Crop-survey contractors fly cameras, scanners and sampling gear over vineyards, orchards and forest edges, often an hour's drive from mains power. Battery drones come down after a few minutes under such a load, and there is nowhere to charge them. The contractors need a petrol-electric drone with four rotors that hovers for an hour, refuels from a can, and travels upright in a small van. A crew of two sets it up with hand tools. Anyone standing by must be able to cut all power with one control that does not lie under a rotor.

The maker is a small builder of unmanned aircraft. It has a general machine, sheet and welding shop, and regular suppliers for castings, forgings, mouldings, composites, printed parts, gears, heat treatment, coatings, electronics and wiring.

| Need | Target or limit |
|---|---|
| Volume | 40 a year |
| Payload | 3 kg, hung on four M5 bolts, 190 × 150 mm |
| Payload supply | M12 socket, 12 V, 2 A, CAN |
| Height free under the payload bolts | at least 300 mm |
| Take-off mass with payload and fuel | at most 35 kg |
| Flight time with payload | at least 60 min |
| On-board electrical supply | 50 V, 6 kW continuous |
| Full thrust, for gusts | 160 N per rotor |
| Hover after the engine stops | at least 2 min |
| Across the rotor tips | at most 2.4 m |
| Stowed in the van | at most 950 × 950 mm, 900 mm high |
| Hard landing, level | 3 g |
| Weather | 0 to 35 °C, dust, light rain |

**Design reasoning**

## What an hour of hover asks

At 35 kg the rotors lift 343 N. Four discs of 762 mm cover 1.82 m², so the ideal power is 343 N × 8.8 m/s = 3.0 kW. With 62% assumed from bus to air, that is 4.9 kW. The empty aircraft is budgeted at 26.5 kg, which leaves 5.5 kg for fuel beside the payload.

The pieces in their aluminium and nylon add up to an estimated 29.6 kg, before cables and coolant. With 3 kg of payload and six litres of petrol (4.5 kg) that makes 37.1 kg. I work the loads at 37.7 kg, which takes in the first 0.6 kg of cables and coolant: 5.6 kW in hover with fans and pumps, and 277 N on each foot in a 3 g landing.

## Four choices that set the layout

| Choice | Taken | Rejected, and why |
|---|---|---|
| Rotor | 30 inch | 24 inch needs 1.25 times the power, 7.0 kW. 36 inch, moved out to keep the same gap to the body, spans 2.42 m |
| Engine | Two opposed pistons, two counter-rotating cranks | One piston of this size shakes with 0.16 kg × 0.019 m × (733/s)² = 1.6 kN |
| Stowing | Arms fold down 90° | Fixed arms measure 955 + 104 = 1,059 mm across the motor mounts. Unplugged arms need a high-current connector each |
| Fold pin | 17 mm below the arm's axis | Above the axis, thrust would open the joint |

The motors stand 675 mm from the centre. The blade tips pass 294 mm from it and the cowl's corners reach 267 mm, so 27 mm remain.

## An engine that cancels its own shake

Bore 46 and stroke 38 give 126 cc. At 7,000 rpm and 5 bar mean pressure this two-stroke yields 7.4 kW, and the two generators take 7.3 kW. The pistons move in mirror image on one line, so their forces cancel without a rocking couple. Four gears of 24 teeth keep the cranks in step. Each crank turns its own generator, whose bell is also the flywheel. Eight silicone mounts carry the unit.

Water cools the cylinders. The radiators lie outside the rotor discs, so each has two fans. The four fans move about 500 m³/h at 80 Pa.

## Arms that thrust presses shut

Full thrust puts 160 N × 357 mm = 57 N m on the fold. It presses the upper faces together, 47 mm above the pin, with 1.2 kN. The 8 mm pin sees 12 MPa in double shear. A threaded collar bridges the joint and stops the arm from dropping. It runs back 48.5 mm, about sixteen turns, to free it. The 60 × 1 mm tube is stressed to 18 MPa where it leaves the hinge.

Two decks, 66 mm apart, clamp the arm roots. Angle bearers under the lower deck take the engine, and posts carry the floor with its tank and landing frame.

## What each drive needs and has

| Axis | Needed | Available |
|---|---|---|
| Rotor, hover at 37.7 kg | 3.6 N m (5.5 kW / 4 at 3,200 rpm, with 88% assumed from bus to shaft) | 4 N m continuous |
| Rotor, 160 N at 4,200 rpm | about 6.2 N m, in proportion to thrust | 7 N m peak |
| Generator, each | 4.4 N m in hover | 5 N m rated |
| Blade pivot | 2.7 kN pull | 8 mm shoulder held in hub and cap, 27 MPa |
| Main bearing, static | 2.5 kN at 7,000 rpm; when slow, 3.5 kN at full gas load, which the engine controller holds to 2.8 kN | 2.85 kN |

The rotor motors drive directly and the generators sit on the cranks, so there is no reducer.

## Materials and processes for forty a year

At this volume, only the cowl and the tank are worth a mould.

| Pieces | Material | Process and what it asks |
|---|---|---|
| Decks, floor, tray, payload lugs | 6061-T6 | Laser-cut; flat, with clinch nuts for threads |
| Legs, skids, rails | 6061-T6 tube | Sawn, coped, welded in a jig |
| Arm joints, motor mounts, leg sockets | 6061-T6 | Turned or milled; cutter radii inside |
| Side covers, pods, end bars | PA12 | Nylon powder printing; 1.6 mm walls |
| Cowl | ASA | Thermoformed; draft, no undercuts |
| Crankcase, cylinders, heads | 6061-T6 | Milled; open from the ends |
| Liners; pistons | Cast iron; A356 | Turned; bores honed after shrinking in |
| Cranks, motor shafts | 42CrMo4 | Turned, journals ground |
| Rods, gears, crank pins | 16MnCr5 | Case-hardened; all but the two keyed gears also serve as needle races |
| Blade hubs, generator bells | 7075-T6 | Milled; turned |
| Exhaust | Stainless 304 | Cut, bent, welded |
| Tank | HDPE | Rotomoulded; 3 mm wall |

I buy the blades, windings, magnet rings, drives, batteries, bearings, radiators, pumps, throttles and electronics, except the power board, which is our own.

## Leads through a fold, fuel away from heat

Each arm holds two 6 mm² power leads and a signal lead. They pass 25 to 31 mm above the fold pin, so folding draws up to 48 mm more lead (30.5 × π/2); slack on both sides supplies it. The tank hangs under the floor. Its screwed drain plug ends 4 mm above the undersides of the payload lugs; a push-to-open valve would end level with them, where a wide payload plate could push it open and spill petrol. A bright shield stands between it and the wrapped silencer, and the vent hose ends below the tank on a rear leg, on the side away from the exhaust. Each cylinder has its own pump, header tank and radiator.

## Building and servicing it

The engine is built on the bench and lowered onto its mounts before the upper deck closes the frame. Both crankcase halves are warmed to 100 °C so that they drop over the main bearings; the case is warmed again to open it. Floor, tank and landing frame go on as one unit, then the upper deck, arms, electronics, covers, cowl and blades. A notch behind each radiator lets the spark plug out.

## Check against the brief

| Target | Verdict |
|---|---|
| 40 a year | Not shown: the processes suit it, but the shop hours for each aircraft must be worked out |
| 3 kg on 190 × 150 mm | Met; at 3 g, 5.5 MPa in each lug and 38 MPa in the rail that carries it (22 N × 175 mm / 100 mm³) |
| M12 supply | Met: 2 A is 24 W, and pumps, engine controller and 5 V regulator leave 65 W of the converter's 120 W (120 − 30 − 15 − 10) |
| 300 mm under the bolts | Met, 388 mm |
| 35 kg at take-off | Missed: about 37.1 kg with six litres, before cables and coolant |
| 60 min | Missed within 35 kg: at most about 50 min at 0.5 kg/kWh, on 2.4 kg of petrol (35 − 29.6 − 3), and less by what cables and coolant weigh. With six litres, at 37.7 kg, about 84 min, to be tested |
| 50 V, 6 kW | To be tested: 7.3 kW × 0.90 × 0.97 = 6.4 kW, if the engine reaches its 5 bar |
| 160 N per rotor | To be tested; torque suffices |
| 2 min without engine | Not shown: 80% of 266 Wh at 5.6 kW is 2.3 min, but cold packs give less and the uncounted cables and coolant ask more; to be tested at 0 °C and final mass |
| 2.4 m across tips | Met, 2.11 m |
| Stowed size | Met without the tail boom, about 715 × 825 × 815 mm; folded, the boom may add at most 125 mm to the length (950 − 825), to be checked |
| 3 g landing | To be tested; 4 MPa along the legs when level, 41 MPa in the skids between leg and foot (277 N × 46 mm / 314 mm³), one skid first not covered |
| Weather | To be tested: starting at 0 °C, radiators at 35 °C, dust in filters and motors, and rain through the cowl's air holes |
| Stop control clear of the rotors | Missed: it lies 90 mm outside the discs and about 190 mm below the blade tips, but the hand that reaches it passes between two discs. It opens the contactor and cuts the ignition; how long the generators still feed the bus must be measured |
| Refuels from a can | Not shown: the dry-break filler needs a matching spout, which isn't in the model yet |
| Crew of two, hand tools | To be tested: at least 15 kg each to lift (29.6 / 2), four set screws and four collars |

An hour at 35 kg takes 2.9 kg of petrol (5.0 kW / 0.87 × 0.5 kg/kWh), so the aircraft must shed 0.5 kg (29.6 + 3 + 2.9 − 35) plus the weight of cables, coolant and tail boom. The packs hold 6 Ah for the same reason: with 8 Ah they would weigh 0.6 kg more, for 3.0 min where 2 are asked. What must still go is more than thinner milled parts can give, so frame, covers and engine must all get lighter.

These weak spots stay open:

- The main bearings exceed their static rating under full gas load at low speed, so the engine controller holds the gas load to 80% below 5,700 rpm (3.5 kN × 0.8 = 2.8 kN). That leaves 2% on an estimated load: the cylinder pressure must be measured, and the limit lowered or a larger bearing fitted if it is higher.
- The hand that reaches the stop button passes the 190 mm gap between two discs. The radio cut comes first. The button must move to a folding tail boom, more than 858 mm behind the centre (477 + 381), clear of both discs. The boom's fold and lock, the way of the leads through them, and a guard that keeps a branch from pressing the button in flight have still to be worked out.
- With four rotors, losing one loses the aircraft. A parachute adds weight and cannot open in time near the ground, so the crew must keep people out from under the aircraft, and as far to each side as it flies high. The buyer must be asked whether that distance can be kept; the answer isn't in yet. The lighter frame, covers and engine, the tail boom and the filling spout are not in the model below yet, and they hold up its release.

design.py (build123d, millimetres) builds the pieces and their assembly, and ends with product, the parts list, where each made piece names the folder of its shop programs. Its other words: bodies: what moves as one, the first standing still; joins: how the copies of a body hold; joints: a tree, each at 0 in the pose drawn; stops: copies that meet at the end of a range; loops: pins that close a linkage; couples: gears, screws, belts and cables; cables: drawn only; order: each copy with the way it comes from, and how far; show: about six seconds of the product at work; carries: the load of its use; yearly: how many are made in a year; spec: the ratings, loads, sizes and flows of such a product; drives: what moves each axis; tools: tool points with their payload; balances: it walks, flies, swims or balances. Part 1 of 4:

FILE: design.py
"""Series-hybrid quadrotor: a twin-crank petrol engine turns two generators, which feed four folding rotor arms."""

import functools
import math

from build123d import *


# ---------------------------------------------------------------- layout
MOTOR_R, ARM_Z = 675, 632  # rotor axes from the centre; height of the arms and of the cylinders
ARM_ANGLES = (-45, 45, 135, 225)
ROTOR_POSE = ((47, 50), (121, 42), (246, 31), (-46, 46))
PITCH = {3: 0.5, 4: 0.7, 5: 0.8, 6: 1, 8: 1, 10: 1, 12: 1}  # ISO threads; M8 to M12 have the fine pitch
CLEAR, SINK = {3: 3.4, 4: 4.5, 5: 5.5, 6: 6.6}, {4: 8, 5: 10}  # clearance holes and counterbores
LEAD, EDGE_BREAK = 0.5, 0.3  # lead-in chamfer; cut edges that a hand meets are broken by so much, or tumbled
PRESS, SEAT_PRESS = 0.04, 0.02  # interference of pins and shafts; of the motors' ball bearings (C4 play) in their N7 seats
LINER_PRESS, MAIN_PRESS = 0.09, 0.025  # the liners are shrunk in; the main bearings (C4 play) sit in N7 seats, tight to 85 C
JOURNAL_PRESS = 0.01  # the load travels round the main bearings' inner rings, so they are pressed on seats ground to m5
JOURNAL_PLAY = 0.01  # the upper seals' tracks are ground to g5, so that the bearings slide over them to their seats
MAIN_ROOM = 0.2  # over the upper main bearings, so that closing the case cannot squeeze a crank endwise
CRANK_PRESS = 0.05  # a ground crank pin in the honed holes of its webs
SLIP, GRIND = 0.02, 0.15  # play of a slip fit; stock on a ground face
CLINCH = {4: (5.4, 7.9), 5: (6.4, 8.7)}  # self-clinching nuts carry the threads in sheet: hole and body

# ---------------------------------------------------------------- landing frame
SKID_X, SKID_Z, SKID_L = 247, 18, 640
LEG_D, RAIL_D, TUBE_WALL = 20, 12, 1.2
LEG_Y, LEG_LEAN, LEG_L = 250, 20, 505  # length from the skid's axis
COPE_LAND = 4  # the leg's ears end this far from the skid's axis
LEG_BOLT = 22  # cross bolt below the leg's top
CROSS_RAIL_Z, SIDE_RAIL_Z, RAIL_LAND = 56, 390, 7
FOOT_D, FOOT_L, FOOT_END, FOOT_BORE = 36, 62, 7, 19.4
SOCKET_W, SOCKET_T, SOCKET_DEPTH, SOCKET_BORE, SOCKET_HOLLOW = 28, 26, 42, 20.1, (16, 9)
SOCKET_FLANGE, SOCKET_SCREWS = (-26, 36, 11), (-18, 28)  # from, to and height; along x from the leg's axis
WHIP_Z, WHIP_L, WHIP_D, WHIP_BASE = 245, 265, 5, (9, 22)
CLIP_H, CLIP_WALL, CLIP_OUT = 16, 1.6, 24
PAYLOAD_HOLES, PAYLOAD_LUG = (190, 150), (16, 4)  # four M5 bolts; width and thickness of their lugs on the side rails

# ---------------------------------------------------------------- centre frame
PLAN_FLAT = 65  # the body's plan is a square with round corners, whose centres lie at this x and y
DECK_T, DECK_GAP, DECK_HALF = 2, 66, 236
LOWER_Z, UPPER_Z = ARM_Z - DECK_GAP / 2 - DECK_T, ARM_Z + DECK_GAP / 2  # undersides of the decks
FLOOR_Z, FLOOR_T, FLOOR_HALF, TONGUE = 508, 3, 200, (110, 268)
BEARER_X, BEARER, BEARER_L, BEARER_SCREW_Y = 72, (20, 2), 466, 170  # two angles under the lower deck lead the engine's weight and the landing loads to the arm roots
POST_D, POST_THREAD, POST_Y, SIDE_POST_X = 11, 13, 227, 188
SIDE_POST_L = LOWER_Z - FLOOR_Z - FLOOR_T
POST_L = SIDE_POST_L - BEARER[1]
POSTS, SIDE_POSTS = [(x, y) for x in (-BEARER_X, BEARER_X) for y in (-POST_Y, POST_Y)], [(-SIDE_POST_X, -26), (SIDE_POST_X, 0)]  # the left one stands beside the tail pipe
CYLINDER_WAY, SPANNER_WAY = (84, 404), 432  # opening in both decks; in the upper one it runs on over the spark plugs
GENERATOR_WAY, GEAR_WAY = (116, 226), (150, 252)
HARNESS_R, HARNESS_D, GROMMET = 178, 30, (24, 37, 2.2)  # holes that lead each arm's cables down to its root; bore, flange and lip of their grommets
RISERS = [(196, y) for y in (-66, 66)]  # cable holes through both decks, on the side away from the exhaust
HOSE_WAYS = [(x, y) for x in (-101, 101) for y in (-202, 202)]
# lightening windows: x, y, length, width; one off the x axis has a twin on the other side of it
LOWER_WINDOWS = [(107, 0, 44, 176), (-186, 74, 60, 64)]
UPPER_WINDOWS = [(136, 0, 48, 148), (-136, 0, 48, 148), (-194, 72, 36, 52)]
FLOOR_WINDOWS = [(10, 76, 140, 92), (130, 62, 76, 76), (108, 146, 52, 48), (0, 146, 88, 30), (-160, 52, 34, 76)]
PUMP_WINDOW = (-22, 201, 64, 58)  # in the floor, beside each water pump
TRAY_WINDOWS = [(0, 0, 130, 70), (70, 68, 26, 36), (-70, 68, 26, 36)]
WINDOW_CORNER, PIPE_WAY, FLOOR_SHOULDER = 10, 36, 138
PAYLOAD_SOCKET = (-24, 250)  # M12 x 1, in the floor's rear tongue

# ---------------------------------------------------------------- covers
SHELL_HALF, SHELL_WALL, SHELL_Z, SHELL_ROUND, SHELL_MOUTH = 240, 1.6, (500, 710), 40, 204
SHELL_DRAFT, SHELL_KNEE, SEAM = 3, 668, 0.6  # the band above the knee leans in like the cowl
ROOT_WAY = 66
TAB_W, TAB_H, TAB_PILOT, TAB_WAY = 12, 13, 3.3, 10  # the way lets a driver past the lip, to the screws under the floor
SIDE_TABS = ([(226, y) for y in (-45, 45)], [(192, y) for y in (-50, 50)])  # under the upper deck; on the floor
POD_TABS = ([(226, y) for y in (-60, 60)], [(192, y) for y in (-130, 130)])
LOUVRES, LOUVRE, LOUVRE_Z = 5, (96, 4, 10), 548  # length, width, pitch
ARCH, ARCH_CORNER = (80, 592), 36  # the tail pipe leaves through the left panel: width and top
POD_W, POD_TOP, POD_SLOPE, POD_BOTTOM, POD_FLANGE = 250, (243, 642), 45, 498, 8  # the rear pod repeats the front one
POD_FLOOR, SPARK_WAY = TONGUE[1] + 4, 30  # where the pod's floor begins; notch through which a spark plug is drawn
NOSE_BAR = [(356, 494), (386, 494), (409, 533), (409, 548), (370, 548), (356, 535)]
NOSE_W, NOSE_ROUND = 284, 7
NOSE_SEATS, NOSE_SEAT_D = [(392, y) for y in (-124, 124)], 12.2
RADIATOR_W, RADIATOR_L, RADIATOR_T, RADIATOR_FROM = 206, 140, 20, 14  # from: down the slope from the pod's top
CORE_W, CORE_L, CORE_TUBES, CORE_ROWS, HEADER_L = 190, 102, 30, 6, 26
RADIATOR_EARS, RADIATOR_LIP = [(u, v) for u in (22, 118) for v in (-112, 112)], (13, 6)  # the lip along its top edge: width and height
FAN, FAN_BORE, FAN_HOLES, FAN_PITCH, SHROUD = (92, 25), 88, 82.5, 93, (98, 188, 6)  # two fans behind each core draw the body's air out through it
COWL_WALL, COWL_Z, COWL_LEDGE, COWL_TOP, COWL_PLAY, COWL_EDGE = 1.6, 696, 735, 812, 0.8, 6
DOME_R, CROWN_R, KNUCKLE_R = 229, 560, 52
SPINE_W, SPINE_H, SPINE_DRAFT = 130, 3, 10
COWL_SCREW_Z, COWL_SCREWS = 703, (-50, 50)
INLET_D, INLET_Z, INLET_PITCH, INLETS = 14, 720, 20, 13  # fresh air for packs and avionics, at the rear left

# ---------------------------------------------------------------- folding arm; x along it from the fold
FOLD_R, FOLD_RANGE = 318, 90
PIN_D, PIN_L, PIN_DROP, BUSH = 8, 40, 17, (10, 8)
LUG_R, LUG_FILLET, LUG_ROOM, TONGUE_W, FORK_W, LUG_D = 9, 5, 13.5, 18, 18.2, 60
WIRE_WAY, WIRE_RISE, HINGE_HOLES = 25, 10, (11, 20, 6)  # lightening holes beside the cable way: diameter, y, z
COLLAR_D, COLLAR_L, COLLAR_LAP, COLLAR_THREAD, COLLAR_PITCH = 72, 40, 18, 64, 3
COLLAR_BORE, COLLAR_PLAIN, COLLAR_SCREW_Z = 64.1, 20, 35  # the set screw lies where the knuckle is whole all round
ROOT_D, ROOT_BORE, ROOT_FLANGE_D, ROOT_FLANGE_W, ROOT_FLANGE_T, ROOT_STOP = 61, 58, 82, 62, 9, (68, 4)
ROOT_ROWS, ROOT_SCREW_Y, HINGE_WALL = (-114, -68), 19, 15.5
ROOT_END = ROOT_ROWS[0] - ROOT_FLANGE_T / 2
ARM_D, ARM_WALL, ARM_FROM, ARM_TO = 60, 1, 58, 294
SPIGOT_D, SPIGOT_L, SPIGOT_BORE, ARM_RIVET = 57.9, 35, 55.3, 17
RIVET_HOLE, STOP_WASHER = 4.1, (4.2, 9, 2.5)  # blind rivets pin the bonded tube; the inner ones hold the collar's stops
COLLAR_TRAVEL = ARM_FROM + ARM_RIVET - STOP_WASHER[1] / 2 - (COLLAR_L - COLLAR_LAP)
STOW_X, STOW_STRAP = 190, (67, 20)  # wound on the tube in flight; on the ground it ties the folded blades to their arm, and the arm to its leg
PLUG_FLANGE, PLUG_FLOOR = 5, 6
PLUG_SCREWS, PLUG_WAY, CABLE_BUSH = [(y, z) for y in (-14, 14) for z in (-3, 14)], (18, 8.5), (15.6, 21, 12)

# ---------------------------------------------------------------- motor; z from the underside of its base
MOTOR_Z = 32  # above the arm's axis
MOUNT_D, MOUNT_H, MOUNT_WALL, MOUNT_FLOOR, MOUNT_EDGE, MOUNT_FILLET = 104, 42, 1.5, 2.5, 2, 6.5
MOUNT_NECK, MOUNT_NOSE = MOTOR_R - FOLD_R - ARM_TO - PLUG_FLANGE, 49  # flats for the arm and the guard
NECK_W, NECK_ROOM, MOUNT_ROOM, MOUNT_LOBE = 56, 50, (-53, 44), 4.5
DRIVER_WAY = 5  # behind the guard, in line with each screw that holds the mount on its arm
BASE_SCREW_R, BASE_SCREW_SINK = 45, 7.5
GUARD_SCREWS = [(y, -26.5) for y in (-10, 10)]
GUARD_D, GUARD_PAD = 12, (35, 38, 4)
GUARD_LOOP = [(46, -11), (66, 1), (87, -8), (100, -28), (93, -43), (75, -40), (46, -29)]
LENS = [(0, -5, 40, 31), (24, -3, 34, 28), (48, 0, 26, 24), (60, 0, 18, 17)]  # depth, centre, half length, half width
LENS_WALL, LENS_SCREW_Y, LAMP_WAY = 1.6, 37, (34, 8)
DRAIN_D, DRAINS = 4, [(18, -40), (18, 40)]  # rain that falls through the motor
BASE_D, BASE_T, STATOR_SHOULDER, STATOR_Z, BOSS_D, BOSS_H = 102, 6, 44, 10, 38, 28
BASE_WINDOW_R, BASE_SPOKE, BASE_WAIST = (25, 46), 14, 25
MOTOR_BEARING = (15, 19.2, 28, 7)  # 6902 C4, pressed at both rings: bore, inner ring, outside, width
STATOR_D, STATOR_H, STATOR_YOKE, TEETH, MAGNETS, AIR_GAP, MAGNET_T = 90, 16, 54, 24, 28, 0.5, 2.5
RING_D, RING_BORE, RING_Z = 100, 96, (8, 32)
BELL_Z, BELL_RIM, BELL_SEAT, BELL_FIT = (29.5, 37.5), 34, 48, 95.9
BELL_WINDOWS, BELL_WINDOW_R, BELL_SPOKE, BELL_CORNER = 6, (25, 43), 7, 4.5
SHAFT_D, SHAFT_HEAD, SHAFT_END, SHAFT_THREAD, SHAFT_HOLLOW, SPACER_D = 15, (22, 3), 0.5, 14, (10, 20), 19
HUB_PIVOT, HUB_END_R, HUB_T, HUB_POST, HUB_CORNER, CAP_T = 28, 12, 15, (30, 44, 13.9), 4, 3
HUB_SCREWS, HUB_HOLLOW = [(x, y) for x in (-10, 10) for y in (-14, 14)], (26, 24)
PIVOT_D, PIVOT_L, PIVOT_SINK = 8, 20, 3  # the shoulder stands in the hub, and spares its thread the blade's pull of 2.7 kN
FRICTION_T, BLADE_ROOT_R, BLADE_ROOT_T, BLADE_SHANK, BLADE_SWING = 1.6, 12.7, 10, 30, 91
WAVE_WASHER = (8.4, 16, 0.5)  # DIN 137: 1.6 high when free, squeezed to 0.7 under the cap, and drawn flat
# station, chord, thickness, pitch angle, sweep, rise: a 30 x 10 inch propeller
BLADE = [(24, 23, 9, 0, 0, 0), (42, 27, 9.5, 6, 0, 0), (70, 48, 8.5, 18, -3, 0), (105, 64, 7, 17, -6, 0), (150, 62, 6, 13, -6, 1),
         (200, 53, 5, 10, -4, 2), (250, 43, 4, 8, -3, 3), (300, 33, 3, 7, -3, 4), (330, 26, 2.4, 6, -5, 3), (344, 19, 2, 6, -9, -2), (353, 10, 1.6, 6, -15, -10)]

# ---------------------------------------------------------------- engine; z from the plane of the cylinders
CRANK_Y, THROW, ROD_L, BORE, CRANK_POSE = 54, 19, 80, 46, 60  # 126 cc; degrees past top dead centre
MAIN_BEARING, SEAL = (15, 20.4, 32, 9), (26, 7)  # 6002; lip seal 15 x 26 x 7
WEB_D, WEB_Z, WEB_CUT, CRANK_PIN = 62, (6.5, 18.5), (12, 30, 34), (16, 35)  # the cuts: x, y and diameter
CRANK_PIN_BORE = 7  # with it the webs just balance pin, cage and big end; the pistons balance each other
JOURNAL_SHOULDER, NUT_D = 20, 10
GEAR_SEAT, SEAT_D, SEAT_L, NUT_L = 42, 12, 16, 8
GENERATOR_SEAT, TAPER, TAPER_L, TAPER_THREAD, FLYWHEEL_HUB = 63, 1 / 5, 13, 13, (26, 14)  # the generators are the flywheels, and sit on tapers
KEY, KEY_FLOOR, TAPER_KEY_FLOOR, KEY_PLAY = (4, 4, 10), 3.5, 4.5, 0.3  # DIN 6885; the keyways' floors from the axis
CAGE_L, CAGE_PLAY = 12, 0.04  # needle cages run straight on hardened pins, in hardened eyes
CHAMBER_D, CHAMBER_H, CASE_FACE, CASE_H, CASE_STEP, CASE_WALL, CASE_FILLET = 69, 19.5, 38, 36, 23, 3, 6.5
CASE_FLANGE, CASE_CORNER, CASE_WEB, CASE_WINDOW, CASE_PAD, CASE_LIP = (51, 10), 8, 24, (16, 26, 20), 16, 17
CASE_NOTCH, BOSS_HOLLOW = (34, 11), (28, 23)  # width and radius of the flange's notches between the cranks; diameter and depth in the generators' bosses
CASE_SCREWS = [(x, y) for x in (-45, 45) for y in (-78, -26, 26, 78)]
CASE_DOWELS, FOOT_DOWEL, DOWEL_DEPTH = [(-43, -52), (43, 52)], (30, 17), 7  # two more dowels place each cylinder
ROD_WAY, TRANSFER_W, TRANSFER_OUT, TRANSFER_FROM, TRANSFER_TOP = 42, 24, 32, 20, 54
GENERATOR_Z, GENERATOR_H = CASE_H - BASE_T, 20  # the generators repeat the motors' heights, downward from here, with a longer stack
LONGER = GENERATOR_H - STATOR_H
BIG_END, SMALL_END, ROD_T, ROD_SHANK, OIL_WAY = (22, 29), (16, 22), 12, (13, 7), 3
PISTON_D, PISTON_LAND = (45.89, 45.84, 45.76), 45.68  # cold: the skirt at its foot, at the pin and under the ring, and the top land; it grows straight when hot
PISTON_HALF, PISTON_SKIRT, PISTON_SLOT, PISTON_CROWN = 22, (41, 12), (36, 13), 6
PISTON_HOLES, PISTON_HOLE = [(x, y) for x in (-12, 12) for y in (-9, 9)], (8, 34)  # they lighten it beside the pin's bosses
WRIST_PIN, RING_GROOVE = (12, 35, 8), (42, 16, 1.6)  # groove: diameter, height over the pin, width
CIRCLIP_GROOVE, CIRCLIP_Y = (12.5, 1.1), WRIST_PIN[1] / 2 + 0.2  # DIN 472 12 x 1
PEG, PEG_R, PEG_ANGLE = (1.5, 8), 22, 45  # keeps the ring's gap between the ports
BLOCK_W, BLOCK_L, BLOCK_BOLT, LINER_D, LINER_TOP_D, JACKET_D, JACKET_Z = 70, 85, 27, 52, 56, 62, 64
BLOCK_WAIST, BLOCK_WAIST_TOP = (48, 31), 58  # below the jacket only the port faces and the walls of the transfer passages stand
LINER_PROUD, LINER_PIN, LINER_NOTCH = 0.05, (2, 8), (2.1, 6)  # the head bears on the liner alone; a pin in the jacket's floor clocks the ports
INTAKE, EXHAUST, EXHAUST_CORNER, PORT_SCREW = (18, 29), (20, 16, 53), 4, 18  # diameter and height; width, length and height
TRANSFER_PORT, TRANSFER_AIM, TRANSFER_RISE = (16, 8, 48.5), 35, 15  # loop scavenging: both ports aim up the wall that faces the exhaust
PASSAGE_W, PASSAGE_FROM = 18, 14
GASKET_T, HEAD_T, HEAD_SINK, HEAD_GROOVE, HEAD_SPIGOT, BOWL = 0.5, 16, 2, 7, (45.9, 1), (26, 8, 4)
FIRE_RING, WATER_RING, RING_CORD, RING_SEAT = 49, 63, 1.5, (2, 1.1)  # bores of the head's O-rings; width and depth of their grooves
COOLANT_R, COOLANT_Z = 40, 75  # water enters each jacket at its lowest point, and leaves with the air at its highest
G18 = (9.728, 0.907, 8.8, 9)  # G1/8 coolant ports: diameter, pitch, core, depth
PROBE_X, PROBE_THREAD = 20, 7  # head temperature sensor
HEAD_THREAD, PLATE_THREAD, PORT_THREAD, DOWEL_D = 13, 12, 11, 4
MODULE, GEAR_TEETH, GEAR_W, GEAR_HUB, BACKLASH = 1.5, 24, 9, (24, 17), 0.06  # four like gears in an oil bath, at 13 m/s
IDLER_Y, IDLER_HUB, IDLER_DEPTH, THRUST_WASHER, END_PLAY = 18, (24, 13), 13, (12.1, 26, 1), 0.2  # the idlers run on the pistons' pins and cages
INDEX, INDEX_Z, SENSOR_L, SENSOR_GAP = (5, 4), 13.5, 30, 1  # the crank sensor reads one small hole in the rear gear's hub
SENSOR_LUG, SENSOR_ROOM = 18, (14, 21, 3.2)  # width of the lug that holds its thread; width, height and corner of the room round its tip
PLATE_T, GEAR_PLATE, GEAR_ROOM, NUT_ROOM, GEAR_COVER_WALL = 3, (64, 176, 12), 21.5, 14, 2
GEAR_COVER_TOPS, GEAR_RIB = (18, 25, 30), 18  # over the gears, the idlers' pins and the nuts
GEAR_PLATE_SCREWS = [(x, y) for x in (-18, 18) for y in (-81, 81)]
GEAR_COVER_SCREWS = [(x, y) for x in (-28, 28) for y in (-38, 0, 38)]
CRADLE_X, CRADLE_L, ABSORBER, ABSORBER_STUD, ABSORBER_Y = (38, 84), 176, (20, 20), 18, (-75, -25, 25, 75)
PIPE_D, PIPE_WALL, PIPE_FLANGE = 22, 1, (48, 30, 4)
HEADER, TAIL = (37, 33, 90, 33), (88, 36, 60, 33)  # first straight, radius and angle of the bend, last straight
SILENCER_D, SILENCER_WALL, SILENCER_END, SILENCER_Z, SILENCER_CAP, BAFFLE_Y = 56, 0.6, 161, 552, 1, 60  # each cylinder blows through a baffle into the middle chamber
CUP_D, CUP_FROM, CUP_LAP, PACKING_L = 58, 104, 24, 20  # the can grows by 2.5 when hot, and slides in the cup that is its front end
STUB, STUB_Z = (24, 0.9, 17), 22  # diameter, wall, length; its foot above the can's axis
CLAMP_BAND, CLAMP_LAP, PACKING_T = 0.7, 6, 0.45  # a stepped band laps so far on a stub and on its header; the packing's free thickness
WRAP_T, WRAP_FROM, TAIL_FROM = 3, 14, 20
PACKING_D = (SILENCER_D + CUP_D) / 2 - SILENCER_WALL  # the middle of the gap between can and cup
SILENCER_X = -(BLOCK_W / 2 + GASKET_T + HEADER[0] + HEADER[1])
EXHAUST_Y = CRANK_Y + CASE_FACE + EXHAUST[2]
SHIELD, SHIELD_T, SHIELD_BEND, SHIELD_RISE, SHIELD_NOTCH = (73, 344, 58), 0.5, 1, 5, (40, 16)  # a bright trough round the silencer, with moving air on both sides
SHIELD_SCREWS = [(x, y) for x in (-24, 24) for y in (-100, 100)]

# ---------------------------------------------------------------- fuel tank
TANK, TANK_CORNER, TANK_EDGE, TANK_WALL = (336, 256, 100), 50, 30, 3
TANK_Z = SIDE_RAIL_Z + RAIL_D / 2 + 4  # it hangs in its straps, clear of the rails
STRAP_X, STRAP_W, STRAP_T, STRAP_EAR = 60, 20, 0.8, 16
STRAP_BED = (21, 33, 3)  # grooves that keep the tank from sliding through its straps: width at the floor and at the rim, depth
STRAP_SCREW_Y = TANK[1] / 2 - STRAP_BED[2] + 9
PAD, PAD_X, FILLER_Z, VENT, DRAIN_PLUG = (40, 24), 105, 50, (100, 80), (0, 84)
CLUNK, CLUNK_X = (14, 14), 110  # on a limp hose from the middle of the roof, it follows the fuel

# ---------------------------------------------------------------- electrics
BATTERY, BATTERY_X, CLAMP_W, CLAMP_T, CLAMP_EAR, FOAM_T = (64, 168, 42), 136, 30, 1.5, 20, 4
CLAMP_WING = 14
CLAMP_SCREW_Y = BATTERY[1] / 2 + 14
TRAY, TRAY_T, TRAY_RISE, TRAY_POSTS = (190, 270), 1.5, 40, [(x, y) for x in (-86, 86) for y in (-116, 116)]
TRAY_Z = UPPER_Z + DECK_T + TRAY_RISE
BAR, BAR_Y, BAR_FOOT, INSULATOR = (180, 16, 3), 16, 81, (14, 12)
# ring terminals by name: mm2 of their leads, barrel, and their studs along each bar
TERMINALS = {"Motor terminal": (6, 6.2, (-64, -48, 48, 64)), "Ring terminal": (10, 7.8, (16, 32)), "Battery terminal": (16, 9, (-32,)), "Small terminal": (1.5, 4, (-16, 0))}
BAR_STUDS = sorted(x for area, barrel, studs in TERMINALS.values() for x in studs)
BOARD, BOARD_AT, BOARD_RISE = (90, 64, 1.6), (0, 90), 8
BOARD_HOLES = [(x, y) for x in (-40, 40) for y in (-27, 27)]
# bought boxes with two ears: length, width, height, and where they stand (x, y, heading)
UNITS = {"rectifier": ((84, 64, 34), [(124, y, 90) for y in (-62, 62)]), "water pump": ((40, 56, 42), [(26, 200, -90), (-26, -200, 90)]), "fuel pump": ((26, 52, 28), [(62, 0, 90)]),
         "ignition": ((84, 48, 26), [(158, 0, 90)]), "contactor": ((52, 36, 44), [(-202, 0, 90)]), "converter": ((60, 34, 20), [(198, 0, 90)]),
         "radio": ((46, 30, 16), [(60, 172, 90)]), "flight controller": ((84, 48, 24), [(0, -88, 0)]), "fuse box": ((40, 26, 20), [(-72, -68, 90)]),
         "backup regulator": ((36, 22, 12), [(-60, -172, 90)]), "header tank": ((38, 38, 46), [(-64, 186, 90), (64, -186, 270)])}
PUMP_TAIL, LUG_OUT, LUG_H, FILL_WAY = 14, 10, 14, 14
ELBOW, HOSE_TAIL = (10, 22), 8  # height and reach of an elbow's tail; diameter of all coolant tails
UNIT_EAR, EAR_T = 7, 3
DRIVE = (56, 46, 22)
COMPASS, COMPASS_AT, COMPASS_PLAY, COMPASS_SINK = (20, 30, 8), (373, 0, 502), 0.3, 2  # in the nose bar, far from the main leads


# ================================================================ helpers
LOW, HIGH = (Align.CENTER, Align.CENTER, Align.MIN), (Align.CENTER, Align.CENTER, Align.MAX)
X, Y, Z = Vector(1, 0, 0), Vector(0, 1, 0), Vector(0, 0, 1)


def sin(degrees):
    return math.sin(math.radians(degrees))


def cos(degrees):
    return math.cos(math.radians(degrees))


def tan(degrees):
    return math.tan(math.radians(degrees))


def polar(r, count, start=0):
    return [(r * cos(start + 360 * k / count), r * sin(start + 360 * k / count)) for k in range(count)]


def facing(point, way):
    """A place at point whose z points along way."""
    return Plane(origin=point, z_dir=way).location


def outline(points, plane=Plane.XZ, corner=0):
    """A closed sketch through points."""
    with BuildSketch(plane) as sketch:
        with BuildLine():
            Polyline(*points, close=True)
        make_face()
        if corner:
            fillet(sketch.vertices(), corner)
    return sketch.sketch


def about_x(profile):
    """The half section of (r, x) points, to revolve about X."""
    return outline([(x, r) for r, x in profile])


def plan(half, z=0):
    """The body's outline at height z."""
    with BuildSketch(Plane.XY.offset(z)) as sketch:
        RectangleRounded(2 * half, 2 * half, half - PLAN_FLAT)
    return sketch.sketch


def blended(sketch, r):
    """The sketch with a radius r in each inside corner."""
    def inside(vertex):
        a, b = [e for e in sketch.edges() if any((Vector(v) - Vector(vertex)).length < 1e-5 for v in e.vertices())][:2]
        ways = [e.tangent_at(0) if (e @ 0 - Vector(vertex)).length < 1e-5 else -e.tangent_at(1) for e in (a, b)]
        return (ways[0] + ways[1]).length > 0.02 and not sketch.faces()[0].is_inside(Vector(vertex) + (ways[0] + ways[1]).normalized() * 0.2)
    face = sketch.faces()[0]
    return face.fillet_2d(r, [v for v in face.vertices() if inside(v)])


def drill(places, d, depth):
    """Holes from each place, down its z."""
    with Locations(*places):
        Cylinder(d / 2, depth, align=HIGH, mode=Mode.SUBTRACT)


def tap(places, d, depth):
    """Blind threads, drilled three pitches deeper."""
    drill(places, d, depth)
    drill(places, d - PITCH[d], depth + 3 * PITCH[d])


def lead_in(places, d):
    """Chamfers at the mouths of bores."""
    with Locations(*places):
        Cone(d / 2, d / 2 + LEAD, LEAD, align=HIGH, mode=Mode.SUBTRACT)


def on(points, z):
    return [(x, y, z) for x, y in points]


def tube(d, wall, start, end):
    with Locations((0, 0, start)):
        Cylinder(d / 2, end - start, align=LOW)
        Cylinder(d / 2 - wall, end - start, align=LOW, mode=Mode.SUBTRACT)


def turned(point, angle):
    return (point[0] * cos(angle) - point[1] * sin(angle), point[0] * sin(angle) + point[1] * cos(angle))


def leg_x(z):
    return SKID_X - (z - SKID_Z) * tan(LEG_LEAN)


def ears(*kinds):
    """Where the screws of these bought boxes stand."""
    return [(x + u, y + v) for kind in kinds for x, y, heading in UNITS[kind][1] for side in (-1, 1) for u, v in [turned((side * (UNITS[kind][0][0] / 2 + UNIT_EAR), 0), heading)]]


# ================================================================ landing frame
def make_skid():
    with BuildPart() as skid:
        tube(LEG_D, TUBE_WALL, -SKID_L / 2, SKID_L / 2)
    return skid.part


def make_leg():
    """Along z from the skid's axis."""
    with BuildPart() as leg:
        tube(LEG_D, TUBE_WALL, COPE_LAND, LEG_L)
        drill([facing((0, LEG_D, 0), Y)], LEG_D, 2 * LEG_D)
        drill([facing((0, LEG_D, LEG_L - LEG_BOLT), Y)], CLEAR[5], 2 * LEG_D)
    return leg.part


def copes(half, lean):
    """Where legs cross a rail that lies along z."""
    return [facing(Z * side * half + way * LEG_D, way) for side in (-1, 1) for way in [Vector(cos(lean), 0, -side * sin(lean))]]


def rail(half, lean):
    with BuildPart() as part:
        tube(RAIL_D, TUBE_WALL, -half + RAIL_LAND - RAIL_D / 2 * tan(lean), half - RAIL_LAND + RAIL_D / 2 * tan(lean))
        drill(copes(half, lean), LEG_D, 2 * LEG_D)
    return part.part


def make_cross_rail():
    return rail(leg_x(CROSS_RAIL_Z), LEG_LEAN)


def make_side_rail():
    return rail(LEG_Y, 0)


LEG_DOWN = Vector(sin(LEG_LEAN), 0, -cos(LEG_LEAN))
LEG_TOP = (FLOOR_Z - SKID_Z) / cos(LEG_LEAN) - LEG_L  # the leg ends this far short of the floor
SOCKET_MOUTH = LEG_DOWN * (LEG_TOP + SOCKET_DEPTH)
SOCKET_BOLT = LEG_DOWN * (LEG_TOP + LEG_BOLT)


def make_leg_socket():
    """The origin is where the leg's axis meets the floor."""
    start, end, high = SOCKET_FLANGE
    with BuildSketch() as side:
        with Locations((start, 0)):
            Rectangle(end - start, high, align=(Align.MIN, Align.MAX))
        with Locations(Location((SOCKET_MOUTH.X, SOCKET_MOUTH.Z), LEG_LEAN)):
            Rectangle(SOCKET_W, SOCKET_DEPTH + LEG_TOP - high / 2, align=(Align.CENTER, Align.MIN))
    with BuildPart() as socket:
        extrude(Plane.XZ * blended(side.sketch, CASE_FILLET), SOCKET_T / 2, both=True)
        drill([facing(SOCKET_MOUTH, LEG_DOWN)], SOCKET_BORE, SOCKET_DEPTH)
        drill([facing(SOCKET_MOUTH, LEG_DOWN)], SOCKET_HOLLOW[0], SOCKET_DEPTH + SOCKET_HOLLOW[1])
        lead_in([facing(SOCKET_MOUTH, LEG_DOWN)], SOCKET_BORE)
        drill([facing(SOCKET_BOLT + Y * SOCKET_T / 2, Y)], CLEAR[5], SOCKET_T)
        drill([(x, 0, 0) for x in SOCKET_SCREWS], 5, high + CASE_FILLET)
    return socket.part


PAYLOAD_REACH = leg_x(SIDE_RAIL_Z) - RAIL_D / 2 - PAYLOAD_HOLES[0] / 2


def make_payload_lug():
    """Along x from its hole to the side rail."""
    with BuildPart() as lug:
        with BuildSketch():
            Circle(PAYLOAD_LUG[0] / 2)
            Rectangle(PAYLOAD_REACH, PAYLOAD_LUG[0], align=(Align.MIN, Align.CENTER))
            Circle(CLEAR[5] / 2, mode=Mode.SUBTRACT)
        extrude(amount=PAYLOAD_LUG[1])
    return lug.part


def make_foot():
    with BuildPart() as foot:
        Cylinder(FOOT_D / 2, FOOT_L, align=HIGH)
        fillet(foot.edges().filter_by(GeomType.CIRCLE), 5)
        drill([(0, 0, -FOOT_END)], FOOT_BORE, FOOT_L)
    return foot.part


def make_antenna_clip():
    """A half shell, bonded on the leg, which runs along z; the whip points to -y."""
    with BuildPart() as clip:
        with BuildSketch():
            Circle(LEG_D / 2 + CLIP_WALL)
            Rectangle(WHIP_BASE[0] + 5, CLIP_OUT, align=(Align.CENTER, Align.MAX))
            Circle(SOCKET_BORE / 2, mode=Mode.SUBTRACT)
            Rectangle(2 * LEG_D, LEG_D, align=(Align.CENTER, Align.MIN), mode=Mode.SUBTRACT)
        extrude(amount=CLIP_H / 2, both=True)
        drill([facing((0, -CLIP_OUT, 0), -Y)], WHIP_BASE[0] + 0.1, CLIP_OUT / 2)
    return clip.part


def make_whip():
    with BuildPart() as whip:
        Cylinder(WHIP_BASE[0] / 2, WHIP_BASE[1], align=LOW)
        Cylinder(WHIP_D / 2, WHIP_L, align=LOW)
        fillet(whip.edges().sort_by(Axis.Z)[-1], 2)
    return whip.part


# ================================================================ centre frame
ROOT_SCREWS = [turned((FOLD_R + x, y), a) for a in ARM_ANGLES for x in ROOT_ROWS for y in (-ROOT_SCREW_Y, ROOT_SCREW_Y)]
ABSORBERS = [(x, y) for x in (-BEARER_X, BEARER_X) for y in ABSORBER_Y]
BEARER_SCREWS = [(x, y) for x in (-BEARER_X, BEARER_X) for y in (-BEARER_SCREW_Y, BEARER_SCREW_Y)]
SOCKET_HOLES = [(side * (leg_x(FLOOR_Z) + x), y) for side in (1, -1) for y in (-LEG_Y, LEG_Y) for x in SOCKET_SCREWS]
TAB_HOLES = [[turned(p, a) for tabs, angles in ((SIDE_TABS, (0, 180)), (POD_TABS, (-90, 90))) for a in angles for p in tabs[k]] for k in (0, 1)]
STRAP_SCREWS = [(x, y) for x in (-STRAP_X, STRAP_X) for y in (-STRAP_SCREW_Y, STRAP_SCREW_Y)]
CLAMP_SCREWS = [(x, y) for x in (-BATTERY_X, BATTERY_X) for y in (-CLAMP_SCREW_Y, CLAMP_SCREW_Y)]
FLOOR_EARS, LOWER_EARS = ears("rectifier", "water pump", "fuel pump"), ears("ignition")
UPPER_EARS, TRAY_EARS = ears("contactor", "converter", "radio", "backup regulator", "header tank"), ears("flight controller", "fuse box")
SHIELD_FEET = [(SILENCER_X + x, y) for x, y in SHIELD_SCREWS]
FLOOR_NUTS, UPPER_NUTS = FLOOR_EARS + SHIELD_FEET + STRAP_SCREWS, UPPER_EARS + CLAMP_SCREWS
LOWER_WAYS = RISERS + HOSE_WAYS
UPPER_WAYS = LOWER_WAYS + [turned((HARNESS_R, 0), a) for a in ARM_ANGLES]


def windows(places, length, width, corner=WINDOW_CORNER):
    with Locations(*places):
        RectangleRounded(length, width, corner, mode=Mode.SUBTRACT)


def lighten(table):
    for x, y, length, width in table:
        windows([(x, y), (x, -y)] if y else [(x, y)], length, width)


def holes(places, d):
    with Locations(*places):
        Circle(d / 2, mode=Mode.SUBTRACT)


def make_lower_deck():
    with BuildPart() as deck:
        with BuildSketch():
            add(plan(DECK_HALF))
            windows([(0, 0)], *CYLINDER_WAY)
            windows([(0, 0)], *GENERATOR_WAY)
            holes([(SILENCER_X, y) for y in (-EXHAUST_Y, EXHAUST_Y)], PIPE_WAY)
            lighten(LOWER_WINDOWS)
            holes(LOWER_WAYS, HARNESS_D)
            holes(ROOT_SCREWS + POSTS + SIDE_POSTS + BEARER_SCREWS, CLEAR[5])
            holes(ABSORBERS, CLEAR[6])
            holes(LOWER_EARS, CLINCH[4][0])
        extrude(amount=DECK_T)
    return deck.part


def make_upper_deck():
    with BuildPart() as deck:
        with BuildSketch():
            add(plan(DECK_HALF))
            windows([(0, 0)], CYLINDER_WAY[0], SPANNER_WAY)
            windows([(0, 0)], *GEAR_WAY)
            lighten(UPPER_WINDOWS)
            holes(UPPER_WAYS, HARNESS_D)
            holes(ROOT_SCREWS, CLEAR[5])
            holes(TAB_HOLES[0] + TRAY_POSTS, CLEAR[4])
            holes(UPPER_NUTS, CLINCH[4][0])
            holes([(x, y) for x, y, heading in UNITS["header tank"][1]], FILL_WAY)
        extrude(amount=DECK_T)
    return deck.part


def make_floor():
    """Carries tank, pumps, rectifiers and the heat shield; the cooling air comes in over the tank and up through its windows."""
    with BuildPart() as floor:
        with BuildSketch():
            add(plan(FLOOR_HALF))
            RectangleRounded(2 * TONGUE[0], 2 * TONGUE[1], 10)
            RectangleRounded(2 * FLOOR_SHOULDER, 2 * FLOOR_HALF, 8)
            lighten(FLOOR_WINDOWS)
            windows([PUMP_WINDOW[:2], turned(PUMP_WINDOW, 180)], *PUMP_WINDOW[2:])
            holes([(0, 0)], HARNESS_D)
            holes([PAYLOAD_SOCKET], 12)
            holes(POSTS + SIDE_POSTS + SOCKET_HOLES, CLEAR[5])
            holes(TAB_HOLES[1], CLEAR[4])
            holes(FLOOR_NUTS, CLINCH[4][0])
        extrude(amount=FLOOR_T)
    return floor.part


BEARER_HOLES = [([facing((BEARER[0] / 2, 0, z), -Y) for z in spots], CLEAR[d]) for spots, d in ((ABSORBER_Y, 6), ((-POST_Y, -BEARER_SCREW_Y, BEARER_SCREW_Y, POST_Y), 5))]


def make_bearer():
    """An angle along z, with its corner on the axis; the leg along x lies under the deck."""
    leg, wall = BEARER
    with BuildPart() as bearer:
        extrude(outline([(0, 0), (leg, 0), (leg, wall), (wall, wall), (wall, leg), (0, leg)], Plane.XY), BEARER_L / 2, both=True)
        for places, d in BEARER_HOLES:
            drill(places, d, wall)
    return bearer.part


def pillar(d, length):
    with BuildPart() as post:
        Cylinder(d / 2, length, align=LOW)
        chamfer(post.edges().filter_by(GeomType.CIRCLE), LEAD)
        tap([facing((0, 0, 0), -Z), facing((0, 0, length), Z)], 5, POST_THREAD)
    return post.part


def make_post():
    return pillar(POST_D, POST_L)


def make_side_post():
    return pillar(POST_D, SIDE_POST_L)


# ================================================================ covers
def band_half(z):
    return SHELL_HALF - (z - SHELL_KNEE) * tan(SHELL_DRAFT)


@functools.cache
def hull(inset):
    """The lower body, or the room inside it."""
    with BuildPart() as body:
        extrude(plan(SHELL_HALF - inset, SHELL_Z[0] + inset), SHELL_KNEE - SHELL_Z[0] - inset)
        fillet(body.edges().group_by(Axis.Z)[0], SHELL_ROUND - inset)
        extrude(plan(SHELL_HALF - inset, SHELL_KNEE), SHELL_Z[1] - SHELL_KNEE + inset, taper=SHELL_DRAFT)
    return body.part


def cowl_seat(y, out=0):
    """The place of a cowl screw on the side that faces +x."""
    way = Vector(cos(SHELL_DRAFT), 0, sin(SHELL_DRAFT))
    return facing(Vector(band_half(COWL_SCREW_Z) + COWL_PLAY, y, COWL_SCREW_Z) + way * out, way)


def quarter_shell(tabs):
    """The quarter of the lower body that faces +x, from arm to arm."""
    with BuildPart() as fixings:
        for spots, z in zip(tabs, (UPPER_Z - TAB_H, FLOOR_Z + FLOOR_T)):
            with BuildSketch(Plane.XY.offset(z)):
                with Locations(*[(x + 30, y) for x, y in spots]):
                    SlotCenterToCenter(60, TAB_W)
                holes(spots, TAB_PILOT)
            extrude(amount=TAB_H)
        add(hull(SHELL_WALL / 2), mode=Mode.INTERSECT)
    with BuildPart() as shell:
        add(hull(0))
        add(hull(SHELL_WALL), mode=Mode.SUBTRACT)
        extrude(plan(SHELL_MOUTH, SHELL_Z[0] - 1), SHELL_ROUND, mode=Mode.SUBTRACT)
        extrude(outline([(SEAM, 0), (400 + SEAM, -400), (400 + SEAM, 400)], Plane.XY), 1000, mode=Mode.INTERSECT)
        drill([facing(Vector(*turned((FOLD_R, 0), a), ARM_Z), Vector(*turned((1, 0), a))) for a in (-45, 45)], ROOT_WAY, 100)
        drill(on(tabs[1], FLOOR_Z), TAB_WAY, FLOOR_Z - SHELL_Z[0])
        add(fixings.part)
        seats = [cowl_seat(y) for y in COWL_SCREWS]
        with Locations(*seats):
            Cylinder(5.5, 9, align=HIGH)
        drill(seats, 5, 9)  # for heat-set inserts M4
    return shell.part


def make_side_panel():
    with BuildPart() as panel:
        add(quarter_shell(SIDE_TABS))
        with BuildSketch(Plane.YZ.offset(SHELL_HALF)):
            with Locations(*[(0, LOUVRE_Z + k * LOUVRE[2]) for k in range(LOUVRES)]):
                SlotOverall(*LOUVRE[:2])
        extrude(amount=-2 * SHELL_WALL, mode=Mode.SUBTRACT)
    return panel.part


def make_exhaust_panel():
    """The left side panel; the air that comes in through its arch keeps it cool."""
    with BuildPart() as panel:
        add(quarter_shell(SIDE_TABS))
        with BuildSketch(Plane.YZ.offset(FLOOR_HALF)):
            with Locations((0, ARCH[1])):
                RectangleRounded(ARCH[0], 2 * (ARCH[1] - SHELL_Z[0]), ARCH_CORNER, align=(Align.CENTER, Align.MAX))
        extrude(amount=2 * SHELL_ROUND, mode=Mode.SUBTRACT)
    return panel.part


# the radiator's face: x down the slope, z outward
SLOPE = Plane(origin=(POD_TOP[0], 0, POD_TOP[1]), x_dir=(cos(POD_SLOPE), 0, -sin(POD_SLOPE)), z_dir=(sin(POD_SLOPE), 0, cos(POD_SLOPE)))
RADIATOR_AT = SLOPE.location * Pos(RADIATOR_FROM, 0, 0)
# hose tails of its top and bottom tanks, level with the floor: where each starts, and which way it points
RADIATOR_TAILS, TAIL_WAY, TAIL_L = [Vector(2, 64, -14), Vector(132, -98.5, 2 - RADIATOR_T)], Vector(-cos(POD_SLOPE), 0, -sin(POD_SLOPE)), 16


def scoop(inset, back=SHELL_MOUTH + POD_FLANGE):
    """The wedge that carries a radiator, or the room inside it, which is open below."""
    top, low = POD_TOP[1] - inset, POD_BOTTOM - 5 * inset
    brow, front = POD_TOP[0] - inset * tan(POD_SLOPE / 2), NOSE_BAR[0][0] - inset
    with BuildPart() as wedge:
        extrude(outline([(back, low), (front, low), (front, top - (front - brow) * tan(POD_SLOPE)), (brow, top), (back, top)]), POD_W / 2 - inset, both=True)
        if not inset:
            fillet([e for e in wedge.edges().filter_by(Plane.XZ) if e.center().Z > POD_BOTTOM + 40 and e.center().X > back + 1], 2 * SHELL_WALL)
    return wedge.part


def service_ways():
    """Notches for a spark plug on its way out, and for the radiator's top tail on its way in."""
    with Locations((SHELL_HALF, 0, POD_TOP[1] - SHELL_WALL)):
        Box(2.5 * SHELL_WALL, SPARK_WAY, POD_FLANGE, align=HIGH, mode=Mode.SUBTRACT)
    with Locations(RADIATOR_AT * Pos(0, RADIATOR_TAILS[0].Y, 1)):
        Box(RADIATOR_LIP[0] - 0.5, HOSE_TAIL + 2, RADIATOR_T, align=(Align.MAX, Align.CENTER, Align.MAX), mode=Mode.SUBTRACT)


def make_end_panel():
    with BuildPart() as panel:
        add(quarter_shell(POD_TABS))
        add(scoop(POD_FLANGE, FLOOR_HALF - 20), mode=Mode.SUBTRACT)
        service_ways()
    return panel.part


def nose_way():
    """The leads of antennas and buttons pass here from the nose bar into the pod."""
    with Locations((NOSE_BAR[0][0], 0, NOSE_BAR[0][1] + 16)):
        Box(24, POD_W - 20, 16, mode=Mode.SUBTRACT)


def make_radiator_pod():
    """The duct from the engine bay to a radiator's fans; it is bonded to its end panel by a flange that turns inward."""
    with BuildPart() as room:
        add(scoop(SHELL_WALL))
        add(hull(-SHELL_WALL), mode=Mode.SUBTRACT)
        add(scoop(POD_FLANGE))
    with BuildPart() as pod:
        add(scoop(0))
        add(hull(0), mode=Mode.SUBTRACT)
        add(room.part, mode=Mode.SUBTRACT)
        with Locations((POD_FLOOR, 0, POD_BOTTOM)):
            Box(NOSE_BAR[0][0] - POD_FLOOR, POD_W, SHELL_WALL, align=(Align.MIN, Align.CENTER, Align.MIN))
        nose_way()
        service_ways()
        seats = [RADIATOR_AT * Pos(u, v, 0) for u, v in RADIATOR_EARS]
        with Locations(*seats):
            Cylinder(TAB_W / 2, TAB_H, align=HIGH)
        drill(seats, TAB_PILOT, TAB_H)
        with Locations(RADIATOR_AT * Pos(RADIATOR_L / 2, 0, 0)):
            Box(RADIATOR_L + 1, RADIATOR_W + 1, 3 * SHELL_WALL, mode=Mode.SUBTRACT)
    return pod.part


def end_bar(seats):
    with BuildPart() as bar:
        extrude(outline(NOSE_BAR, corner=NOSE_ROUND), NOSE_W / 2, both=True)
        fillet(bar.edges().filter_by(Plane.XZ), NOSE_ROUND / 2)
        extrude(offset(outline(NOSE_BAR, corner=NOSE_ROUND), -SHELL_WALL, mode=Mode.PRIVATE), NOSE_W / 2 - 1.5 * SHELL_WALL, both=True, mode=Mode.SUBTRACT)
        nose_way()
        drill(seats, NOSE_SEAT_D, 6)
    return bar.part


def make_nose_bar():
    """A raised seat on its floor holds the compass level and square to the aircraft."""
    length, width = (size + 2 * COMPASS_PLAY for size in COMPASS[:2])
    rim = Vector(COMPASS_AT) + Z * COMPASS_SINK
    with BuildPart() as bar:
        add(end_bar(on(NOSE_SEATS, NOSE_BAR[3][1])))
        with Locations(rim):
            Box(length + 2 * SHELL_WALL, width + 2 * SHELL_WALL, rim.Z - NOSE_BAR[0][1] - SHELL_WALL, align=HIGH)
            Box(length, width, COMPASS_SINK, align=HIGH, mode=Mode.SUBTRACT)
        chamfer(bar.edges(Select.LAST).group_by(Axis.Z)[-1], LEAD)
    return bar.part


CHIN = [Vector(x, 0, z) for x, z in NOSE_BAR[1:3]]
STOP_SEAT = facing((CHIN[0] + CHIN[1]) / 2, (CHIN[1] - CHIN[0]).cross(-Y))


def make_tail_bar():
    """The stop button lies in the middle of its sloping chin, between the rotors' discs and well below them."""
    return end_bar([STOP_SEAT])

def dome(out):
    """A shallow crown that runs into a tight knuckle, grown by out."""
    lean = math.degrees(math.asin((DOME_R - KNUCKLE_R) / (CROWN_R - KNUCKLE_R)))
    centre = COWL_TOP - CROWN_R
    knee = (DOME_R - KNUCKLE_R, centre + (CROWN_R - KNUCKLE_R) * cos(lean))
    crown = [((CROWN_R + out) * sin(a), centre + (CROWN_R + out) * cos(a)) for a in (0, lean / 2, lean)]
    edge = [(knee[0] + (KNUCKLE_R + out) * sin(a), knee[1] + (KNUCKLE_R + out) * cos(a)) for a in (lean, 60, 90 - SHELL_DRAFT)]
    with BuildPart() as part:
        with BuildSketch(Plane.XZ):
            with BuildLine():
                ThreePointArc(*crown)
                ThreePointArc(*edge)
                Polyline(edge[-1], (0, edge[-1][1]), crown[0])
            make_face()
        revolve(axis=Axis.Z)
    return part.part


def cowl_body(inset, bottom):
    """The cowl's outside (inset 0) or its inside, down to bottom."""
    top, half = COWL_TOP + 2 * SPINE_H, SPINE_W / 2 - inset
    foot = half + (top - bottom) * tan(SPINE_DRAFT)
    with BuildPart() as spine:
        add(dome(SPINE_H - inset))
        extrude(outline([(-foot, bottom), (foot, bottom), (half, top), (-half, top)]), SHELL_HALF, both=True, mode=Mode.INTERSECT)
        fillet([e for e in spine.edges() if e.geom_type != GeomType.LINE and abs(e.center().X) > half - 1], SPINE_H - inset)
    with BuildPart() as body:
        extrude(plan(band_half(bottom) + COWL_PLAY + COWL_WALL - inset, bottom), COWL_LEDGE - inset - bottom, taper=SHELL_DRAFT)
        fillet(body.edges().group_by(Axis.Z)[-1], COWL_EDGE - inset)
        add(dome(-inset))
        add(spine.part)
    return body.part


COWL_SEATS = [Rot(0, 0, a) * cowl_seat(y) for a in (0, 180, -90, 90) for y in COWL_SCREWS]
INLET_R = band_half(INLET_Z) + COWL_PLAY + COWL_WALL - PLAN_FLAT  # of the cowl's corner
INLET_SEATS = [facing(Vector(-PLAN_FLAT, y, INLET_Z) + way * INLET_R, way) for y, way in
               [(INLET_PITCH * k, -X) for k in range(-3, 4)] + [(PLAN_FLAT, Vector(-cos(a), sin(a), 0)) for k in range(INLETS) for a in [90 * (k + 0.75) / (INLETS + 0.5)]]]


def make_cowl():
    with BuildPart() as cowl:
        add(cowl_body(0, COWL_Z))
        add(cowl_body(COWL_WALL, COWL_Z - 1), mode=Mode.SUBTRACT)
        drill([seat * Pos(0, 0, 2 * COWL_WALL) for seat in COWL_SEATS], CLEAR[4], 3 * COWL_WALL)
        drill([seat * Pos(0, 0, COWL_WALL) for seat in INLET_SEATS], INLET_D, 3 * COWL_WALL)
    return cowl.part


# ================================================================ folding arm
PIN_SIDES = [facing((0, side * ROOT_FLANGE_D, -PIN_DROP), Y * side) for side in (-1, 1)]


def hinge_holes(way):
    """Where the lightening holes enter the stop face of the half that lies toward way."""
    return [facing((0, side * HINGE_HOLES[1], HINGE_HOLES[2]), -X * way) for side in (-1, 1)]


def rivet_seats(x, r):
    return [facing((x, side * r, 0), Y * side) for side in (-1, 1)]


def hinge_side(way, far, high):
    """Side view of a hinge half that lies toward way: stop face above the pin, lug round it, and a 45 degree stop below."""
    with BuildSketch() as side:
        with BuildLine():
            Polyline((0, high), (0, -PIN_DROP), (way * (high - PIN_DROP), -high), (far, -high), (far, high), close=True)
        make_face()
        with Locations((0, -PIN_DROP)):
            Circle(LUG_R)
    return Plane.XZ * blended(side.sketch, LUG_FILLET)


ROOT_GROOVES = [(ROOT_ROWS[0] + ROOT_FLANGE_T / 2, ROOT_ROWS[1] - ROOT_FLANGE_T / 2), (ROOT_ROWS[1] + ROOT_FLANGE_T / 2, -COLLAR_LAP - ROOT_STOP[1])]
ROOT_NOSE = [(LUG_D / 2, LUG_R), (LUG_D / 2, 0), (COLLAR_THREAD / 2 - 1, 0), (COLLAR_THREAD / 2, -1), (COLLAR_THREAD / 2, -COLLAR_LAP), (ROOT_STOP[0] / 2, -COLLAR_LAP),
             (ROOT_STOP[0] / 2, ROOT_GROOVES[1][1])]
ROOT_SEATS = [facing((x, y, side * DECK_GAP / 2), Z * side) for side in (1, -1) for x in ROOT_ROWS for y in (-ROOT_SCREW_Y, ROOT_SCREW_Y)]


def make_arm_root():
    (a, b), (c, d) = ROOT_GROOVES
    neck, flange = ROOT_D / 2, ROOT_FLANGE_D / 2
    with BuildPart() as root:
        revolve(about_x([(0, LUG_R), *ROOT_NOSE, (neck, d), (neck, c), (flange, c), (flange, b), (neck, b), (neck, a), (flange, a), (flange, ROOT_END),
                         (ROOT_BORE / 2, ROOT_END), (ROOT_BORE / 2, -HINGE_WALL), (0, -HINGE_WALL)]), Axis.X)
        extrude(hinge_side(-1, ROOT_END, flange + 1), flange + 1, both=True, mode=Mode.INTERSECT)
        with Locations(*[((ROOT_END + d) / 2 - 1, 0, side * (DECK_GAP / 2 + 10)) for side in (-1, 1)]):
            Box(d - ROOT_END, ROOT_FLANGE_D, 20, mode=Mode.SUBTRACT)  # flats for the decks
        with Locations(*[((ROOT_END + d) / 2 - 1, side * (ROOT_FLANGE_W / 2 + 10), 0) for side in (-1, 1)]):
            Box(d - ROOT_END, 20, ROOT_FLANGE_D, mode=Mode.SUBTRACT)
        drill(PIN_SIDES, 2 * LUG_ROOM, ROOT_FLANGE_D - PIN_L / 2)
        with Locations((-LUG_ROOM, 0, WIRE_RISE)):
            Box(2 * LUG_ROOM, FORK_W, ROOT_D, align=(Align.MIN, Align.CENTER, Align.MAX), mode=Mode.SUBTRACT)
        drill([facing((LUG_R, 0, WIRE_RISE), X)], WIRE_WAY, LUG_R + HINGE_WALL)
        drill(hinge_holes(-1), HINGE_HOLES[0], HINGE_WALL)
        drill(PIN_SIDES[:1], PIN_D + SLIP, 2 * ROOT_FLANGE_D)
        drill(ROOT_SEATS, 5, DECK_GAP / 2 - 14)
    return root.part


KNUCKLE_END = ARM_FROM + SPIGOT_L
KNUCKLE_NOSE = [(LUG_D / 2, -LUG_R), (LUG_D / 2, 0), (COLLAR_THREAD / 2, 2), (COLLAR_THREAD / 2, ARM_FROM - 2)]
KNUCKLE_TAIL = [(ARM_D / 2, ARM_FROM), (SPIGOT_D / 2, ARM_FROM), (SPIGOT_D / 2, KNUCKLE_END - LEAD), (SPIGOT_D / 2 - LEAD, KNUCKLE_END)]


def make_arm_knuckle():
    with BuildPart() as knuckle:
        revolve(about_x([(0, -LUG_R), *KNUCKLE_NOSE, *KNUCKLE_TAIL, (SPIGOT_BORE / 2, KNUCKLE_END), (SPIGOT_BORE / 2, HINGE_WALL), (0, HINGE_WALL)]), Axis.X)
        extrude(hinge_side(1, KNUCKLE_END, COLLAR_D / 2), COLLAR_D / 2, both=True, mode=Mode.INTERSECT)
        drill(PIN_SIDES, 2 * LUG_ROOM, ROOT_FLANGE_D - TONGUE_W / 2)
        drill([facing((-LUG_R, 0, WIRE_RISE), -X)], WIRE_WAY, LUG_R + HINGE_WALL)
        drill(PIN_SIDES[:1], BUSH[0], 2 * ROOT_FLANGE_D)
        drill(hinge_holes(1), HINGE_HOLES[0], HINGE_WALL)
        drill(rivet_seats(ARM_FROM + ARM_RIVET, ARM_D / 2), RIVET_HOLE, ARM_D / 4)
    return knuckle.part


COLLAR_OUTSIDE = [(COLLAR_D / 2 - 1.5, 0), (COLLAR_D / 2, 1.5), (COLLAR_D / 2, COLLAR_L - 1.5), (COLLAR_D / 2 - 1.5, COLLAR_L)]
COLLAR_SEAT = facing((0, COLLAR_D / 2, COLLAR_SCREW_Z), Y)


def make_lock_collar():
    """Runs on the knuckle's thread; its plain end slides over the root, bridges the hinge and traps its pin. A set screw locks it."""
    with BuildPart() as collar:
        revolve(outline([*COLLAR_OUTSIDE, (COLLAR_THREAD / 2, COLLAR_L), (COLLAR_THREAD / 2, COLLAR_PLAIN), (COLLAR_BORE / 2, COLLAR_PLAIN),
                         (COLLAR_BORE / 2, LEAD), (COLLAR_BORE / 2 + LEAD, 0)]), Axis.Z)
        drill([COLLAR_SEAT], 4, 6)
    return collar.part


ARM_L = ARM_TO - ARM_FROM


def make_arm_tube():
    with BuildPart() as arm:
        tube(ARM_D, ARM_WALL, 0, ARM_L)
        drill([facing((0, ARM_D, z), Y) for z in (ARM_RIVET, ARM_L - ARM_RIVET)], RIVET_HOLE, 2 * ARM_D)
    return arm.part


PLUG_OUTSIDE = [(SPIGOT_D / 2 - LEAD, -SPIGOT_L), (SPIGOT_D / 2, LEAD - SPIGOT_L), (SPIGOT_D / 2, 0), (ARM_D / 2, 0), (ARM_D / 2, PLUG_FLANGE)]


def make_arm_plug():
    """Along x from the tube's end; the motor mount is screwed to it from inside the mount, and comes off again."""
    floor = PLUG_FLANGE - PLUG_FLOOR
    with BuildPart() as plug:
        revolve(about_x([*PLUG_OUTSIDE, (0, PLUG_FLANGE), (0, floor), (SPIGOT_BORE / 2, floor), (SPIGOT_BORE / 2, -SPIGOT_L)]), Axis.X)
        drill([facing((PLUG_FLANGE, y, z), X) for y, z in PLUG_SCREWS], 5, PLUG_FLOOR)
        drill([facing((PLUG_FLANGE, 0, PLUG_WAY[1]), X)], PLUG_WAY[0], PLUG_FLOOR)
        drill(rivet_seats(-ARM_RIVET, ARM_D / 2), RIVET_HOLE, ARM_D / 4)
    return plug.part


# ================================================================ motor and rotor
BASE_SCREWS = polar(BASE_SCREW_R, 4, 45)
LENS_SCREWS = [(0, -LENS_SCREW_Y), (0, LENS_SCREW_Y)]


def mount_outline():
    with BuildSketch() as sketch:
        Circle(MOUNT_D / 2)
        Rectangle(MOUNT_NECK, NECK_W, align=(Align.MAX, Align.CENTER))
        with Locations((MOUNT_NOSE, 0)):
            Rectangle(MOUNT_D, MOUNT_D, align=(Align.MIN, Align.CENTER), mode=Mode.SUBTRACT)
        fillet(sketch.vertices().group_by(Axis.X)[-1], 10)
    return blended(sketch.sketch, 12)


def mount_room():
    with BuildSketch() as room:
        Circle(MOUNT_D / 2 - MOUNT_WALL)
        Rectangle(MOUNT_NECK, NECK_ROOM, align=(Align.MAX, Align.CENTER))
        with Locations((sum(MOUNT_ROOM) / 2, 0)):
            Rectangle(MOUNT_ROOM[1] - MOUNT_ROOM[0], MOUNT_D, mode=Mode.INTERSECT)
        with PolarLocations(BASE_SCREW_R + MOUNT_LOBE, 4, 45):
            SlotCenterToCenter(2 * MOUNT_LOBE, 2 * MOUNT_LOBE, mode=Mode.SUBTRACT)
        offset(amount=-MOUNT_FILLET)
        offset(amount=MOUNT_FILLET)
    return room.sketch


NECK_SEATS, NECK_WAY = [facing((-MOUNT_NECK, y, z - MOTOR_Z), -X) for y, z in PLUG_SCREWS], [facing((-MOUNT_NECK, 0, PLUG_WAY[1] - MOTOR_Z), -X)]
NOSE_THREADS, LAMP_HOLE = [facing((MOUNT_NOSE, y, z), X) for y, z in GUARD_SCREWS], [(-LAMP_WAY[0], 0)]
DRIVER_WAYS = [facing((MOUNT_NOSE, y, z - MOTOR_Z), X) for y, z in PLUG_SCREWS]
